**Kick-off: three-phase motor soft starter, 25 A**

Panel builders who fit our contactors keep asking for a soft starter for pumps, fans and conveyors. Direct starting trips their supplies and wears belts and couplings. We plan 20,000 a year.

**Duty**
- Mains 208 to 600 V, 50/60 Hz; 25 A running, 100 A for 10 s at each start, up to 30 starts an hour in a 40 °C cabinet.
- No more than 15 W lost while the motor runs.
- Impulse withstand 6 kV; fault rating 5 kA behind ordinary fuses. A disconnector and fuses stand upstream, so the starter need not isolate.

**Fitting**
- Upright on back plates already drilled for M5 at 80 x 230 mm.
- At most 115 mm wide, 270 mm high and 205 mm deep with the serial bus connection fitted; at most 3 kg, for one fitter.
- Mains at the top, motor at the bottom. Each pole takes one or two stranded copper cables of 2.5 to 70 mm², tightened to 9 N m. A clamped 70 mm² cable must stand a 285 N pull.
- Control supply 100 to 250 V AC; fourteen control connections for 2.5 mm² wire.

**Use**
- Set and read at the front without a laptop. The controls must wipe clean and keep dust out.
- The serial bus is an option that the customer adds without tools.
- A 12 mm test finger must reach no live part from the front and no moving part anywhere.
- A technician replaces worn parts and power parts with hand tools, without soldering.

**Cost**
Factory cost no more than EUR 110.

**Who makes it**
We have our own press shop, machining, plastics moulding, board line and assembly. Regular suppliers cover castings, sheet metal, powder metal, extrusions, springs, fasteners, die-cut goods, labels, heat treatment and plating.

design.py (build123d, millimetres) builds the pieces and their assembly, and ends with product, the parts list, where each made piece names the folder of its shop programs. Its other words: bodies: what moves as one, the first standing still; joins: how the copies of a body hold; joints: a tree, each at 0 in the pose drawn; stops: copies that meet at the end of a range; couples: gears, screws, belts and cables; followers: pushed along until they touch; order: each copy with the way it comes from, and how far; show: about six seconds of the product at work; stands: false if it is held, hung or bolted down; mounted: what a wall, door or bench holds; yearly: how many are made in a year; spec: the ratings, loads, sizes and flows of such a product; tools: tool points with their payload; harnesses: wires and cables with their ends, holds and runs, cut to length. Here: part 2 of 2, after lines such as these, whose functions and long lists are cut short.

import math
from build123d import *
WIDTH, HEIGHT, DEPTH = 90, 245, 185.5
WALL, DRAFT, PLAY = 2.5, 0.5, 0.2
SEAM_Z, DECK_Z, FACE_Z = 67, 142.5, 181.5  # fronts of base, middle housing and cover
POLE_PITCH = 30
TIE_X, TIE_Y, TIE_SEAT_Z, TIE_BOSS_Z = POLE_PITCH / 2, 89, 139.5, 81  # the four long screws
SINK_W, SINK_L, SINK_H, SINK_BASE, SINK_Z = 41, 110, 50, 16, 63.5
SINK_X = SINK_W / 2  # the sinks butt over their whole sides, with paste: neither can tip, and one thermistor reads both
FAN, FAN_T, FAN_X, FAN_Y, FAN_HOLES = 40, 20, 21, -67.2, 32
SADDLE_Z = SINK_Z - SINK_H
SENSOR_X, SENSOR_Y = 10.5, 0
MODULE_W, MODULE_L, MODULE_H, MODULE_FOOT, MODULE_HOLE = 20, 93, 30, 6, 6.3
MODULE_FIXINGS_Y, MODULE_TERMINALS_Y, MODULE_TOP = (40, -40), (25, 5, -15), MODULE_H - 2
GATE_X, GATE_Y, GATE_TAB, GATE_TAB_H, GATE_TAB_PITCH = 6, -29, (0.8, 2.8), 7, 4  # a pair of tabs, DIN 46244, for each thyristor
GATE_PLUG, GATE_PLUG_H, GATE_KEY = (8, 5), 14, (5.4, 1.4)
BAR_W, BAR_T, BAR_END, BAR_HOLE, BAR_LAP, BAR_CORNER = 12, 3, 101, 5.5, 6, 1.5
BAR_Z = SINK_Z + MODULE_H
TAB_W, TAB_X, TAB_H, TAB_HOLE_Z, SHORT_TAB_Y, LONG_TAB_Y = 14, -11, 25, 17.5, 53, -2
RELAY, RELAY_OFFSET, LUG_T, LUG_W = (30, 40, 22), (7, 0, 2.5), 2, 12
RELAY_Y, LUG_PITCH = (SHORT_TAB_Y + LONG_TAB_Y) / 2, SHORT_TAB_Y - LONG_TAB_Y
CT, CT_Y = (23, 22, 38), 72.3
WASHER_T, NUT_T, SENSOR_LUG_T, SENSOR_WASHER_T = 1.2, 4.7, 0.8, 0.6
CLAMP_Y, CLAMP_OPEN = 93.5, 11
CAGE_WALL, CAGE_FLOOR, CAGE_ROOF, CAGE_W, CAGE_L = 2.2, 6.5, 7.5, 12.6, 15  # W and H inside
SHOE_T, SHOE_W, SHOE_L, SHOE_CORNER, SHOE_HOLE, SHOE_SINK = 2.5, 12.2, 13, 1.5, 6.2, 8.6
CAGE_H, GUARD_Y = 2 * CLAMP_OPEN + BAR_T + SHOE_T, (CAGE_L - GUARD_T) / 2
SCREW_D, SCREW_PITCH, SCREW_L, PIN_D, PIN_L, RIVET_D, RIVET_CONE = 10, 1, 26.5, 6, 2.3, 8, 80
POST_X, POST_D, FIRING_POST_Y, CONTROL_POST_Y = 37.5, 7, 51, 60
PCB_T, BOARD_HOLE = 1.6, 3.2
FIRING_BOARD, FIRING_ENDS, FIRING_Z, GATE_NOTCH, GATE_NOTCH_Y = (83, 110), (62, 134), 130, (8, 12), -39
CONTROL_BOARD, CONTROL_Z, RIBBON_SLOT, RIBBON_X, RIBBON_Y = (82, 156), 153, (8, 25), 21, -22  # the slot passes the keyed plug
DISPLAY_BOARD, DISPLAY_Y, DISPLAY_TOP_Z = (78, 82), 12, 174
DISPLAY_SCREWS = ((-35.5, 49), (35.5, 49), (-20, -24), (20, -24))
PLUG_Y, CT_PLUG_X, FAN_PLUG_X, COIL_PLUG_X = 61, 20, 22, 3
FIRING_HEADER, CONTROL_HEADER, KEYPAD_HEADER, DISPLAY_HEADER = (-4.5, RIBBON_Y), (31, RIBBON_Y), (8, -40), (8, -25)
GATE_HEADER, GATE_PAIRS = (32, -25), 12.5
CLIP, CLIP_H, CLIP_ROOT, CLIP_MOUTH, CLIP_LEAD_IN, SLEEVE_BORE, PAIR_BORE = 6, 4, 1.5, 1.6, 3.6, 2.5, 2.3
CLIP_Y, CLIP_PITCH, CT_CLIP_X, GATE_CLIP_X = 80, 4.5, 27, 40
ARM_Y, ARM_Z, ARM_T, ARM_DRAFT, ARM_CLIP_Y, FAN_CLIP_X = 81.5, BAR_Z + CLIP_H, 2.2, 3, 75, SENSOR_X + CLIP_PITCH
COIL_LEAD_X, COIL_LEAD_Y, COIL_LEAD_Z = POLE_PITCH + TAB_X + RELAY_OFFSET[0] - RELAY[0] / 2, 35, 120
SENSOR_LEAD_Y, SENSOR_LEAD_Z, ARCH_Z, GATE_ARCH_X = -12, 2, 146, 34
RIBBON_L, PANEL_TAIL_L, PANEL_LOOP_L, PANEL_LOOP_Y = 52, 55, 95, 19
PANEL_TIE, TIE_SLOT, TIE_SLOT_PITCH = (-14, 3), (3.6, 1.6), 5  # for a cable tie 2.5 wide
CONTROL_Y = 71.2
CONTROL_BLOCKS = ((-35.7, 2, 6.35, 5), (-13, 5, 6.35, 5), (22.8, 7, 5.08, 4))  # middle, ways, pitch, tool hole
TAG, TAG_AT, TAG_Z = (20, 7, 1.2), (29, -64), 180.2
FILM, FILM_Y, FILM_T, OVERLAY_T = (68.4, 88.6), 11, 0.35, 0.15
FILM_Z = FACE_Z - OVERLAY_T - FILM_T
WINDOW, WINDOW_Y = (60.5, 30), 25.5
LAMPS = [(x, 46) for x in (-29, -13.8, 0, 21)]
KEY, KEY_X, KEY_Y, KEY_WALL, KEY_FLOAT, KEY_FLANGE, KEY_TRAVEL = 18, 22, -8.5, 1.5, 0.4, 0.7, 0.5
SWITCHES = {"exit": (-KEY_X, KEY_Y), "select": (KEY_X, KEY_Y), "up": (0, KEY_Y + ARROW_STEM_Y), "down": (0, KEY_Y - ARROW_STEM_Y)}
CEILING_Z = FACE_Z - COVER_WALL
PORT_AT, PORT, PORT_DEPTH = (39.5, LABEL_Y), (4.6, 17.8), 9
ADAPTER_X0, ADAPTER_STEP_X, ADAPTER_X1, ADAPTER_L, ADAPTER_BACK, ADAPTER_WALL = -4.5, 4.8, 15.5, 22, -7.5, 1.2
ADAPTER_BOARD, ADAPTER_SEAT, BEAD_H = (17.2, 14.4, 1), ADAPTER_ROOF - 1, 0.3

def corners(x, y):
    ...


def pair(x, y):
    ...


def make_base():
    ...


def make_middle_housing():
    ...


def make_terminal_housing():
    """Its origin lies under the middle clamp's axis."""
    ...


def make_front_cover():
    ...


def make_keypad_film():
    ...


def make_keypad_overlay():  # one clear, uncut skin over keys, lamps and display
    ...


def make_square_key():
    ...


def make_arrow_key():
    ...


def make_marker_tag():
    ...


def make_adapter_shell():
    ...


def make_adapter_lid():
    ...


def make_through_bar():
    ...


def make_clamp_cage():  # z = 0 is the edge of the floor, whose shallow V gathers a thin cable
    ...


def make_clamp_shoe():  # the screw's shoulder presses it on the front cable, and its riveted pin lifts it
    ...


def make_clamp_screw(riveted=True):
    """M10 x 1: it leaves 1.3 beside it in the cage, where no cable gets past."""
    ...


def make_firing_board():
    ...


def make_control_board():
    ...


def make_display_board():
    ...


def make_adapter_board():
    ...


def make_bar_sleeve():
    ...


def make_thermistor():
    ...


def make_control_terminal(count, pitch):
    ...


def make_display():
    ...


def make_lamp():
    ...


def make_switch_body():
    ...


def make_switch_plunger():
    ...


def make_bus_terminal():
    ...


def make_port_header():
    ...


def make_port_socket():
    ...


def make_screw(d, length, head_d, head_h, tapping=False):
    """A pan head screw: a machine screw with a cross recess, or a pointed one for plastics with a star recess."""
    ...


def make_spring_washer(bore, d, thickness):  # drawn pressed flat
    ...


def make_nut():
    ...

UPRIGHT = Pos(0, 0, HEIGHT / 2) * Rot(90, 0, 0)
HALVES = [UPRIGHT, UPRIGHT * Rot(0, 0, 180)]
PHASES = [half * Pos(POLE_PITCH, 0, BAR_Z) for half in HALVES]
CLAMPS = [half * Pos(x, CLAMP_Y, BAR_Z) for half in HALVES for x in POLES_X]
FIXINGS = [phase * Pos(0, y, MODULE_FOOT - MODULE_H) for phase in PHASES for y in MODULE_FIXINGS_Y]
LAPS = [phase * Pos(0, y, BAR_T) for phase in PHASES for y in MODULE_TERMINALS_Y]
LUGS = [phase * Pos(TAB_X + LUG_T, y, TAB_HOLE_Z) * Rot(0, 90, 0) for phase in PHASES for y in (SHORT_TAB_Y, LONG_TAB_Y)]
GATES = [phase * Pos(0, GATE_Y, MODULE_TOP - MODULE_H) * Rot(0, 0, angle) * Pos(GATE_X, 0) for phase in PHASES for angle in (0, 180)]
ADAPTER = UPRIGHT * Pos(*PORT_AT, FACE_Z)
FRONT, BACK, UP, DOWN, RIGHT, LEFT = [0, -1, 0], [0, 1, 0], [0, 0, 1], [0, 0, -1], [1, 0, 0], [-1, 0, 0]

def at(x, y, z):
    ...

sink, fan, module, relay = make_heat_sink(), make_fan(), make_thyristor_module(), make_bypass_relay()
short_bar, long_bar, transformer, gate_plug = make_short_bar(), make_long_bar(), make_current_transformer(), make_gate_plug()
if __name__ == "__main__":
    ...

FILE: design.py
    block, cage, shoe, clamp_screw = make_terminal_housing(), make_clamp_cage(), make_clamp_shoe(), make_clamp_screw()
    square_key, arrow_key, lamp = make_square_key(), make_arrow_key(), make_lamp()
    switch, plunger, washer, nut = make_switch_body(), make_switch_plunger(), make_spring_washer(5.3, 11, WASHER_T), make_nut()
    module_screw, bar_screw = make_screw(5, 16, 9.5, 3.7), make_screw(5, 12, 9.5, 3.7)
    housing_screw = make_screw(3.9, 70, 7.4, 3.2, tapping=True)
    board_screw, display_screw = make_screw(2.9, 9.5, 5.5, 2.4, tapping=True), make_screw(2.2, 6.5, 4.2, 1.8, tapping=True)
    terminals = [at(x, CONTROL_Y, CONTROL_Z + PCB_T) * make_control_terminal(count, pitch) for x, count, pitch, _ in CONTROL_BLOCKS]
    assembly = Compound(children=[
        UPRIGHT * make_base(),  # Base-1
        UPRIGHT * make_middle_housing(),  # Middle housing-1
        UPRIGHT * make_front_cover(),  # Front cover-1
        *[at(x, y, TIE_SEAT_Z) * housing_screw for x, y in corners(TIE_X, TIE_Y)],  # Housing screw
        *[half * Pos(SINK_X, 0, SINK_Z) * sink for half in HALVES],  # Heat sink
        *[at(x, y, SADDLE_Z + FAN / 2) * Rot(-90, 0, 0) * fan for x, y in pair(FAN_X, FAN_Y)],  # Fan
        at(SENSOR_X, SENSOR_Y, SINK_Z) * make_thermistor(),  # Thermistor-1
        at(SENSOR_X, SENSOR_Y, SINK_Z + SENSOR_LUG_T) * make_spring_washer(3.2, 7, SENSOR_WASHER_T),  # Thermistor washer-1
        at(SENSOR_X, SENSOR_Y, SINK_Z + SENSOR_LUG_T + SENSOR_WASHER_T) * make_screw(3, 8, 5.6, 2.4),  # Thermistor screw-1
        *[phase * Pos(0, 0, -MODULE_H) * module for phase in PHASES],  # Thyristor module
        *[place * gate_plug for place in GATES],  # Gate plug
        *[phase * short_bar for phase in PHASES],  # Short busbar
        *[phase * long_bar for phase in PHASES],  # Long busbar
        at(0, 0, BAR_Z) * make_through_bar(),  # Through busbar-1
        at(0, 0, BAR_Z + BAR_T / 2) * make_bar_sleeve(),  # Busbar sleeve-1
        *[phase * Pos(TAB_X, RELAY_Y, TAB_HOLE_Z) * relay for phase in PHASES],  # Bypass relay
        *[at(x, y, BAR_Z + BAR_T / 2) * transformer for x, y in pair(POLE_PITCH, CT_Y)],  # Current transformer
        *[place * washer for place in FIXINGS + LAPS + LUGS],  # Spring washer
        *[place * Pos(0, 0, WASHER_T) * module_screw for place in FIXINGS],  # Module screw
        *[place * Pos(0, 0, WASHER_T) * bar_screw for place in LAPS + LUGS],  # Busbar screw
        *[place * Pos(0, 0, -LUG_T - BAR_T - NUT_T) * nut for place in LUGS],  # Nut
        *[half * Pos(0, CLAMP_Y) * block for half in HALVES],  # Terminal housing
        *[place * Pos(0, 0, -CLAMP_OPEN) * cage for place in CLAMPS],  # Clamp cage
        *[place * Pos(0, 0, BAR_T + SHOE_T) * shoe for place in CLAMPS],  # Clamp shoe
        *[place * Pos(0, 0, BAR_T + SHOE_T) * clamp_screw for place in CLAMPS],  # Clamp screw
        at(0, 0, FIRING_Z) * make_firing_board(),  # Firing board-1
        at(0, 0, CONTROL_Z) * make_control_board(),  # Control board-1
        *[at(x, y, FIRING_Z + PCB_T) * board_screw for x, y in corners(POST_X, FIRING_POST_Y)],  # Board screw
        *[at(x, y, CONTROL_Z + PCB_T) * board_screw for x, y in corners(POST_X, CONTROL_POST_Y)],  # Board screw
        terminals[0],  # Supply terminal-1
        terminals[1],  # Contact terminal-1
        terminals[2],  # Signal terminal-1
        at(*PORT_AT, CONTROL_Z + PCB_T) * make_port_header(),  # Port header-1
        at(0, 0, DISPLAY_TOP_Z - PCB_T) * make_display_board(),  # Display board-1
        *[at(x, y, DISPLAY_TOP_Z - PCB_T) * Rot(180, 0, 0) * display_screw for x, y in DISPLAY_SCREWS],  # Display screw
        at(0, WINDOW_Y, DISPLAY_TOP_Z) * make_display(),  # Display-1
        *[at(x, y, DISPLAY_TOP_Z) * lamp for x, y in LAMPS[:2]],  # Green LED
        at(*LAMPS[2], DISPLAY_TOP_Z) * lamp,  # Yellow LED-1
        at(*LAMPS[3], DISPLAY_TOP_Z) * lamp,  # Red LED-1
        *[at(x, y, DISPLAY_TOP_Z) * switch for x, y in SWITCHES.values()],  # Switch body
        *[at(x, y, DISPLAY_TOP_Z) * plunger for x, y in SWITCHES.values()],  # Switch plunger
        *[at(x, y, CEILING_Z) * square_key for x, y in pair(KEY_X, KEY_Y)],  # Square key
        *[at(0, KEY_Y, CEILING_Z) * Rot(0, 0, angle) * arrow_key for angle in (0, 180)],  # Arrow key
        at(0, 0, FILM_Z) * make_keypad_film(),  # Keypad film-1
        at(0, 0, FILM_Z + FILM_T) * make_keypad_overlay(),  # Keypad overlay-1
        at(*TAG_AT, TAG_Z) * make_marker_tag(),  # Marker tag-1
        ADAPTER * make_adapter_shell(),  # Adapter shell-1
        ADAPTER * Pos(0, 0, ADAPTER_BACK) * make_adapter_lid(),  # Adapter lid-1
        ADAPTER * Pos(0, 0, ADAPTER_SEAT) * Rot(180, 0, 0) * make_adapter_board(),  # Adapter board-1
        ADAPTER * Pos(0, 0, ADAPTER_SEAT - ADAPTER_BOARD[2]) * make_port_socket(),  # Port socket-1
        ADAPTER * make_bus_terminal(),  # Bus terminal-1
    ])


def copies(name, last, first=1):
    return [f"{name}-{k}" for k in range(first, last + 1)]


def put(names, way=FRONT, travel=40):
    return {"put": [names] if isinstance(names, str) else names, "from": way, "travel": travel}


def group(name, first, *steps):
    return {"group": name, "steps": [{"put": [first]}, *steps]}


# Wiring. In the power section every low-voltage lead wears a glass-silicone sleeve for 4 kV
RIBBON = "FIRE1 FIRE3 SYNC1 SYNC3 CT1 CT3 MID NTC CLOSE OPEN FAN GND +24V GND"
RIBBON_AMPS = {"+24V": 0.35, "CLOSE": 0.25, "OPEN": 0.25, "FAN": 0.1, "GND": 0.1}
PANEL_LEAD = "+5V GND SDA SCL"
SOCKETS = {name: f"J{k}" for k, name in enumerate(  # on the firing board
    ["Ribbon", "Sink thermistor", *[f"L{n} {kind}" for n in (3, 1) for kind in ("gate A", "gate B", "relay", "fan", "transformer")]], 1)}
GATE_WIRE, SIGNAL_WIRE = "AWG22 PTFE 600 V", "AWG24 PTFE 600 V"
ALIKE, BY_REACH = "the only like socket within its reach does the same job", "from its clip it reaches no other like socket"
LEADS = {  # nets and colours from pin 1, wire, amps, free lengths before and after the clip, what keeps it from a wrong socket
    "gate A": ("GA# KA#", "yellow red", GATE_WIRE, 0.15, (26, 34), ALIKE),
    "gate B": ("GB# KB#", "yellow red", GATE_WIRE, 0.15, (32, 28), ALIKE),
    "relay": ("+24V CLOSE OPEN", "red blue black", SIGNAL_WIRE, 0.125, (60, 32), BY_REACH),
    "transformer": ("CT# MID", "white black", SIGNAL_WIRE, 0.04, (21, 33), BY_REACH),
    "fan": ("+24V FAN", "red black", "AWG26", 0.05, (45, 65), ALIKE),
    "thermistor": ("NTC GND", "white white", SIGNAL_WIRE, 0.001, (78, 65), "the only PH plug")}


def point(x, y, z, place=UPRIGHT):
    return (place * Pos(x, y, z)).position


def wires(nets, colours, size, amps):
    """Pin 1 to pin 1, and so on."""
    return [[net, f"unit.{k}", f"plug.{k}", f"{size} {colour}", amps] for k, (net, colour) in enumerate(zip(nets.split(), colours.split()), 1)]


def own_wires(unit, start, out):
    return {"on": unit, "by": "lead", "at": start, "out": out}


def lead(of, kind, unit, way, clip, arch, cover="sleeve"):
    """From a unit of the power section along way into its clip, where it waits for the firing board, then through arch into its socket."""
    nets, colours, size, amps, (to_clip, to_plug), keyed = LEADS[kind]
    return {"name": f"{of} {kind} lead", "after": unit.get("drawn", unit["on"]),
            "ends": {"unit": unit, "plug": {"board": "Firing board-1", "ref": SOCKETS[f"{of} {kind}"], "after": "Board screw-4", "keyed": keyed}},
            "holds": {"clip": {"by": "Middle housing-1", "at": clip, "along": FRONT, "after": "Middle housing-1"}},
            "runs": [{"via": ["unit", to_clip, *way, "clip", to_plug, arch, "plug"], "cover": cover}],
            "wires": wires(nets.replace("#", of[-1]), colours, size, amps)}


def round_the_end(clip_x, plug_x, end, y=CLIP_Y, z=FIRING_Z):
    """The clip at the mains (1) or motor end (-1), and the arch from it over the firing board's edge."""
    return point(clip_x, end * y, z + CLIP_H / 2), point((clip_x + 2 * plug_x) / 3, end * (y + 2 * PLUG_Y) / 3, ARCH_Z)


def phase_leads(pole, k, side):
    """The gates of module k and the coils of relay k, and the current transformer and the fan on their side."""
    half, beside, leads = HALVES[k - 1], 3 - k, []
    for kind, plug, way in (("gate A", 2 * k - 1, 1), ("gate B", 2 * k, -1)):
        clip_y, header_y = GATE_NOTCH_Y + way * CLIP_PITCH / 2, GATE_HEADER[1] + way * GATE_PAIRS / 2
        tabs = {"on": f"Thyristor module-{k}", "drawn": f"Gate plug-{plug}", "by": "spade 2.8", "pitch": GATE_TAB_PITCH,
                "at": point(0, 0, GATE_PLUG_H, GATES[plug - 1]), "out": FRONT, "row": [-side * way, 0, 0]}
        leads.append(lead(pole, kind, tabs, [], point(GATE_CLIP_X, clip_y, FIRING_Z - WALL / 2, half),
                          point(GATE_ARCH_X, header_y - 6, ARCH_Z, half), "twisted"))
    coils = own_wires(f"Bypass relay-{k}", point(COIL_LEAD_X, COIL_LEAD_Y, COIL_LEAD_Z, half), [-side, 0, 0])
    transformer = own_wires(f"Current transformer-{beside}", point(side * POLE_PITCH, CT_Y, BAR_Z + (BAR_T + CT[2]) / 2), FRONT)
    fan = own_wires(f"Fan-{beside}", point(side * FAN_X, FAN_Y, SADDLE_Z + FAN), FRONT)
    past_the_lug = [point(0, y, COIL_LEAD_Z, half) for y in (SHORT_TAB_Y, CT_Y)]
    return leads + [lead(pole, "relay", coils, past_the_lug, *round_the_end(side * COIL_PLUG_X, side * COIL_PLUG_X, side)),
                    lead(pole, "transformer", transformer, [], *round_the_end(side * CT_CLIP_X, side * CT_PLUG_X, 1)),
                    lead(pole, "fan", fan, [], *round_the_end(side * FAN_CLIP_X, side * FAN_PLUG_X, -1, ARM_CLIP_Y, BAR_Z))]


def thermistor_lead():  # its clip lifts it over the heat sink's edge
    sensor = own_wires("Thermistor-1", point(SENSOR_X, SENSOR_Y + SENSOR_LEAD_Y, SINK_Z + SENSOR_LEAD_Z), DOWN)
    return lead("Sink", "thermistor", sensor, [point(SENSOR_X, -SINK_L / 2, SINK_Z + 8)], *round_the_end(SENSOR_X, SENSOR_X, -1, ARM_CLIP_Y, BAR_Z))


def ribbon_cable():  # plugged on the firing board, then threaded through the control board as that comes down
    cores = [[net, str(k), str(k), "grey" if k > 1 else "red", RIBBON_AMPS.get(net, 0.01)] for k, net in enumerate(RIBBON.split(), 1)]
    return {"name": "Ribbon", "after": "Board screw-4",
            "ends": {"firing": {"board": "Firing board-1", "ref": SOCKETS["Ribbon"], "exit": RIGHT},
                     "control": {"board": "Control board-1", "ref": "J4", "exit": LEFT, "after": "Board screw-8"}},
            "runs": [["firing", RIBBON_L, point(RIBBON_X / 2, RIBBON_Y, ARCH_Z), point(RIBBON_X, RIBBON_Y, CONTROL_Z), "control"]],
            "cables": [{"kind": "ribbon 14-way", "from": "firing", "to": "control", "cores": cores}]}


def panel_lead():  # tied to the display board, so that a pull spares its socket; the loop lets the cover be held off to plug in
    (x, y), back_z, loop_z = PANEL_TIE, DISPLAY_TOP_Z - PCB_T - 1, (CONTROL_Z + DISPLAY_TOP_Z) / 2
    plug_x, edge_y = KEYPAD_HEADER[0], DISPLAY_Y - DISPLAY_BOARD[1] / 2
    round_edge = [point(plug_x + x / 2, edge_y - 8, back_z + 1), point(x / 2, edge_y, back_z - 2)]
    loop = [point((x + plug_x) / 2, PANEL_LOOP_Y, loop_z + 2), point(plug_x, y, loop_z), point(plug_x, edge_y - 5, loop_z + 2)]
    return {"name": "Panel lead", "after": "Switch body-4",
            "ends": {"unit": {"board": "Display board-1", "ref": "J1"}, "plug": {"board": "Control board-1", "ref": "J5"}},
            "holds": {"tie": {"tie": "Display board-1", "at": point(x, y, back_z), "along": UP}},
            "runs": [{"via": ["unit", PANEL_TAIL_L, *round_edge, "tie", PANEL_LOOP_L, *loop, "plug"], "cover": "twisted"}],
            "wires": wires(PANEL_LEAD, "red black blue yellow", "AWG28", 0.05)}


def made(folder, material, finish, **more):
    return {"folder": folder, "material": material, "finish": finish, **more}


def bought(name, material, finish, grams, **more):
    return {"bought": name, "material": material, "finish": finish, "grams": grams, **more}


def thread(male, d, pitch, z0, z1, y=0):
    return {"male": male, "d": d, "pitch": pitch, "from": [0, y, z0], "to": [0, y, z1]}


HOUSING, GREY, TACT = "PA6-GF30 V0", "#777876 plastic", "tactile switch 6 x 6 x 5 with return dome, 0.5 travel, 2.5 N, 12 V 50 mA"
KEYS = dict(zip(SWITCHES, copies("Square key", 2) + copies("Arrow key", 2)))
LEDS = [*copies("Green LED", 2), "Yellow LED-1", "Red LED-1"]
ON_CONTROL_BOARD = ["Supply terminal-1", "Contact terminal-1", "Signal terminal-1", "Port header-1"]
CLAMP_BARS = {"L1": "Long busbar-2", "L2": "Through busbar-1", "L3": "Short busbar-1",
              "T3": "Long busbar-1", "T2": "Through busbar-1", "T1": "Short busbar-2"}
CLAMP_TURN = CLAMP_OPEN / SCREW_PITCH * 360

bodies, joints, stops, couples, followers, clamp_groups = {"frame": []}, [], [], [], [], []
for k, (name, key) in enumerate(KEYS.items(), 1):
    bodies[f"{name} key"] = [key, f"Switch plunger-{k}"]
    joints.append({"name": name, "type": "slide", "on": "frame", "moves": f"{name} key", "at": at(*SWITCHES[name], FACE_Z).position,
                   "axis": BACK, "range": [0, KEY_TRAVEL]})
    stops += [{"joint": name, "at": 0, "between": [key, "Keypad overlay-1"]},
              {"joint": name, "at": KEY_TRAVEL, "between": [f"Switch plunger-{k}", f"Switch body-{k}"]}]
# A clamp floats on its bar, so that one screw squeezes the cable in front of the bar and the one behind it alike.
for k, (pole, bar) in enumerate(CLAMP_BARS.items(), 1):
    cage_k, shoe_k, screw_k, axis_at = f"Clamp cage-{k}", f"Clamp shoe-{k}", f"Clamp screw-{k}", CLAMPS[k - 1].position
    bodies |= {f"{pole} shoe": [shoe_k], f"{pole} screw": [screw_k], f"{pole} cage": [cage_k]}
    joints += [
        {"name": f"{pole} float", "type": "slide", "on": "frame", "moves": f"{pole} shoe", "at": axis_at, "axis": FRONT,
         "range": [0, CLAMP_OPEN]},
        {"name": f"{pole} tighten", "type": "hinge", "on": f"{pole} shoe", "moves": f"{pole} screw", "at": axis_at, "axis": BACK,
         "range": [-CLAMP_TURN, CLAMP_TURN]},
        {"name": f"{pole} close", "type": "slide", "on": f"{pole} shoe", "moves": f"{pole} cage", "at": axis_at, "axis": FRONT,
         "range": [-CLAMP_OPEN, CLAMP_OPEN]}]
    couples.append({"follows": f"{pole} close", "drive": f"{pole} tighten", "ratio": SCREW_PITCH / 360, "between": [cage_k, screw_k]})
    followers.append({"joint": f"{pole} float", "between": [cage_k, f"Terminal housing-{1 + (k > 3)}"], "pushed": True})
    stops += [{"joint": f"{pole} float", "at": 0, "between": [shoe_k, bar]},
              {"joint": f"{pole} float", "at": CLAMP_OPEN, "between": [cage_k, bar]},
              {"joint": f"{pole} close", "at": -CLAMP_OPEN, "between": [cage_k, shoe_k]},  # 9 N m pulls the rivet with 5.1 kN, 180 MPa
              {"joint": f"{pole} close", "at": CLAMP_OPEN, "between": [cage_k, bar]}]
    clamp_groups.append(group(pole, cage_k, put(shoe_k, UP, 15), put(screw_k, travel=35)))

product = {
    "name": "Motor soft starter, 25 A, 208-600 V",
    "yearly": 20000,
    "pieces": {
        "Base": made("base", HOUSING, "#e6e6e8 plastic"),
        "Middle housing": made("middle_housing", HOUSING, GREY),
        "Front cover": made("front_cover", HOUSING, GREY),
        "Terminal housing": made("terminal_housing", HOUSING, GREY),
        "Heat sink": made("heat_sink", "aluminium 6063-T6", "aluminium"),
        "Short busbar": made("short_busbar", "copper ETP", "tin"),
        "Long busbar": made("long_busbar", "copper ETP", "tin"),
        "Through busbar": made("through_busbar", "copper ETP", "tin"),
        # A folded cage that fits between the poles would not bear 9 N m, so it is sintered
        "Clamp cage": made("clamp_cage", "sintered steel", "zinc steel", threads=[thread(False, SCREW_D, SCREW_PITCH, CAGE_H + CAGE_ROOF, CAGE_H)]),
        "Clamp shoe": made("clamp_shoe", "steel C45", "zinc steel"),
        "Clamp screw": made("clamp_screw", "bolt steel 23MnB4", "zinc steel", set=True, threads=[thread(True, SCREW_D, SCREW_PITCH, SCREW_L, 0)]),
        "Firing board": made("firing_board", "FR4", "green plastic"),
        "Control board": made("control_board", "FR4", "green plastic"),  # without the firmware that ramps and protects
        "Display board": made("display_board", "FR4", "green plastic"),
        "Adapter board": made("adapter_board", "FR4", "green plastic"),
        "Keypad film": made("keypad_film", "polyester film", "#3a3e42 plastic"),
        "Keypad overlay": made("keypad_overlay", "polyester film", "clear", flexible=True),
        "Square key": made("square_key", "PC-ABS V0", "#505357 plastic"),
        "Arrow key": made("arrow_key", "PC-ABS V0", "#93acd8 plastic"),
        "Marker tag": made("marker_tag", "PBT-GF30", "white plastic"),
        "Adapter shell": made("adapter_shell", "PA6 V0", GREY),
        "Adapter lid": made("adapter_lid", "PA6 V0", GREY),
        "Thyristor module": bought("dual thyristor module 93 x 20 x 30, 1800 V 106 A, with thermal paste", "PBT-GF30", "ivory plastic", 92,
                                   threads=[thread(False, 5, 0.8, MODULE_H, MODULE_H - 10, y) for y in MODULE_TERMINALS_Y]),
        "Gate plug": bought("keyed twin plug with two receptacles for tabs 2.8 x 0.8", "PA6 V0", "white plastic", 1),
        "Bypass relay": bought("latching power relay 100 A 600 V with M5 lugs, set and reset coils 24 V 3 W", "PBT-GF30", "black plastic", 83),
        "Current transformer": bought("current transformer 200 A 2500:1, window 12.5 x 3.5", "PBT-GF30", "black plastic", 59),
        "Busbar sleeve": bought("heat-shrink sleeve 19 x 0.7, 1 kV", "rubber EPDM", "black rubber", 4),
        "Fan": bought("fan 40 x 40 x 20, 24 V 1.2 W", "PBT-GF30", "black plastic", 23),
        "Thermistor": bought("NTC thermistor 10k in an M3 ring lug, reinforced insulation from lug to leads, 4 kV AC", "copper", "tin", 1),
        "Supply terminal": bought("PCB screw terminal block, 2 ways at 6.35, 2.5 mm2 300 V", "PA6 V0", "black plastic", 6),
        "Contact terminal": bought("PCB screw terminal block, 5 ways at 6.35, 2.5 mm2 300 V", "PA6 V0", "black plastic", 14),
        "Signal terminal": bought("PCB screw terminal block, 7 ways at 5.08, 2.5 mm2 300 V", "PA6 V0", "black plastic", 15),
        "Display": bought("LCD display 66 x 34 with I2C driver and LED backlight, 5 V 0.1 W", "glass", "#c8cfc9 plastic", 22),
        "Green LED": bought("green LED 3 mm flat top on spacer, 2 V 5 mA", "PC", "#b5d48a plastic", 0.2),
        "Yellow LED": bought("yellow LED 3 mm flat top on spacer, 2 V 5 mA", "PC", "#e0d680 plastic", 0.2),
        "Red LED": bought("red LED 3 mm flat top on spacer, 2 V 5 mA", "PC", "#e0a080 plastic", 0.2),
        "Switch body": bought(TACT, "PA6", "black plastic", 0.2),
        "Switch plunger": bought(TACT, "PA6", "black plastic", 0.1),
        "Bus terminal": bought("PCB push-in terminal block, 3 twin ways at 5.08", "PA6 V0", "#1c5f9e plastic", 3),
        "Port header": bought("stacking pin header 1 x 3 at 2.54, 25 high", "brass C260", "gold", 1),
        "Port socket": bought("pin socket 1 x 3 at 2.54", "PBT-GF30", "black plastic", 0.3),
        "Spring washer": bought("conical spring washer DIN 6796 for M5", "spring steel", "zinc steel", 0.7),
        "Thermistor washer": bought("conical spring washer DIN 6796 for M3", "spring steel", "zinc steel", 0.15),
        "Housing screw": {"bought": "TAPPING 3.9x70"},
        "Board screw": {"bought": "TAPPING 2.9x9.5"},
        "Display screw": {"bought": "TAPPING 2.2x6.5"},
        "Module screw": {"bought": "ISO7045 M5x16"},
        "Busbar screw": {"bought": "ISO7045 M5x12"},
        "Thermistor screw": {"bought": "ISO7045 M3x8"},
        "Nut": {"bought": "ISO4032 M5"},
    },
    "bodies": bodies, "joints": joints, "stops": stops, "couples": couples, "followers": followers,
    "joins": [
        ["Front cover-1", "Middle housing-1", "snap"], ["Adapter shell-1", "Front cover-1", "snap"],
        ["Keypad film-1", "Front cover-1", "glue"], ["Keypad overlay-1", "Keypad film-1", "glue"], ["Marker tag-1", "Front cover-1", "snap"],
        ["Adapter lid-1", "Adapter shell-1", "weld"],  # ultrasonic
        *[[part, "Control board-1", "solder"] for part in ON_CONTROL_BOARD],
        *[[part, "Display board-1", "solder"] for part in ("Display-1", *LEDS, *copies("Switch body", 4))],
        *[[part, "Adapter board-1", "solder"] for part in ("Bus terminal-1", "Port socket-1")],
    ],
    # Mains, motor, control and bus cables are the installer's, and end in the clamps and terminals
    "harnesses": [*phase_leads("L3", 1, 1), *phase_leads("L1", 2, -1), thermistor_lead(), ribbon_cable(), panel_lead()],
    "order": [
        {"put": ["Base-1"]},
        put([*copies("Fan", 2), "Heat sink-1"], travel=80), put("Heat sink-2", travel=80),
        put([*copies("Thyristor module", 2), "Thermistor-1"]),
        put([*copies("Spring washer", 4), "Thermistor washer-1"]), put([*copies("Module screw", 4), "Thermistor screw-1"]),
        group("L1 bar", "Long busbar-2", put("Current transformer-1", UP, 50)),
        group("L3 bar", "Short busbar-1", put("Current transformer-2", UP, 50)),
        put("@L1 bar"), put("@L3 bar"), put(["Short busbar-2", "Long busbar-1"]),
        put(copies("Spring washer", 10, first=5)), put(copies("Busbar screw", 6)),
        put(copies("Bypass relay", 2)),
        put(copies("Spring washer", 12, first=11), RIGHT), put(copies("Busbar screw", 8, first=7), RIGHT), put(copies("Nut", 2), LEFT, 8),
        put(copies("Spring washer", 14, first=13), LEFT), put(copies("Busbar screw", 10, first=9), LEFT), put(copies("Nut", 4, first=3), RIGHT, 8),
        put(copies("Gate plug", 4)),
        put("Middle housing-1", travel=80),
        *clamp_groups,
        group("mains terminals", "Terminal housing-1", *[put(f"@{pole}", travel=55) for pole in ("L1", "L2", "L3")]),
        group("motor terminals", "Terminal housing-2", *[put(f"@{pole}", travel=55) for pole in ("T1", "T2", "T3")]),
        group("L2 bar", "Through busbar-1", put("Busbar sleeve-1", UP, 200)),  # slid on wide, then shrunk tight
        put("@motor terminals", DOWN), put("@L2 bar", UP, 230), put("@mains terminals", UP),  # with the clamps opened
        put(copies("Housing screw", 4), travel=90),
        put("Firing board-1"), put(copies("Board screw", 4)),
        group("control", "Control board-1", put(ON_CONTROL_BOARD)),
        put("@control"), put(copies("Board screw", 8, first=5)),
        group("panel", "Display board-1", put(["Display-1", *LEDS]), *[put([f"Switch body-{k}", f"Switch plunger-{k}"]) for k in range(1, 5)]),
        group("cover", "Front cover-1", *[put(key, BACK, 60) for key in KEYS.values()], put("@panel", BACK, 60),
              put(copies("Display screw", 4), BACK, 60), put(["Keypad film-1", "Marker tag-1"]), put("Keypad overlay-1")),
        put("@cover", travel=60),
        group("bus", "Adapter board-1", put(["Bus terminal-1", "Port socket-1"], BACK)),
        group("adapter", "Adapter shell-1", put("@bus", BACK), put("Adapter lid-1", BACK)),
        put("@adapter"),
    ],
    "show": [
        {"move": {f"{pole} tighten": 0.75 * CLAMP_TURN for pole in CLAMP_BARS}, "seconds": 2.5},
        {"light": True, "seconds": 1},
        *[{"move": {name: depth}, "seconds": 0.3} for name in ("select", "up", "down", "exit") for depth in (KEY_TRAVEL, 0)],
    ],
    "stands": False, "mounted": ["Base-1"],
    "spec": {
        "size": [100.5, DEPTH, HEIGHT], "grams": 2500,
        "volts": 600, "amps": 25, "hz": 50, "ka": 5, "bil_kv": 6, "watts_lost": 10, "cooling": "AF", "ip": 0,
        "mates": [["Heat sink-1", "sink 20"], ["Heat sink-2", "sink 20"], ["Thyristor module-1", "module 20"],
                  ["Thyristor module-2", "module 20"], ["Base-1", "holes 80 x 230"]],
        "swap": {"pull": FRONT, "grip": "Middle housing-1", "release": "screws", "live": False, "tools": True},
        "work": [{"drive": "L1 tighten", "by": "hand", "out": "L1 close", "travel": 2 * CLAMP_OPEN}],
        "loads": [{"joint": "L1 tighten", "newton_metres": 9},
                  {"on": "Clamp cage-2", "newtons": 285, "way": UP}],  # the pull on a cable of 70 mm2, IEC 60947-1
    },
}
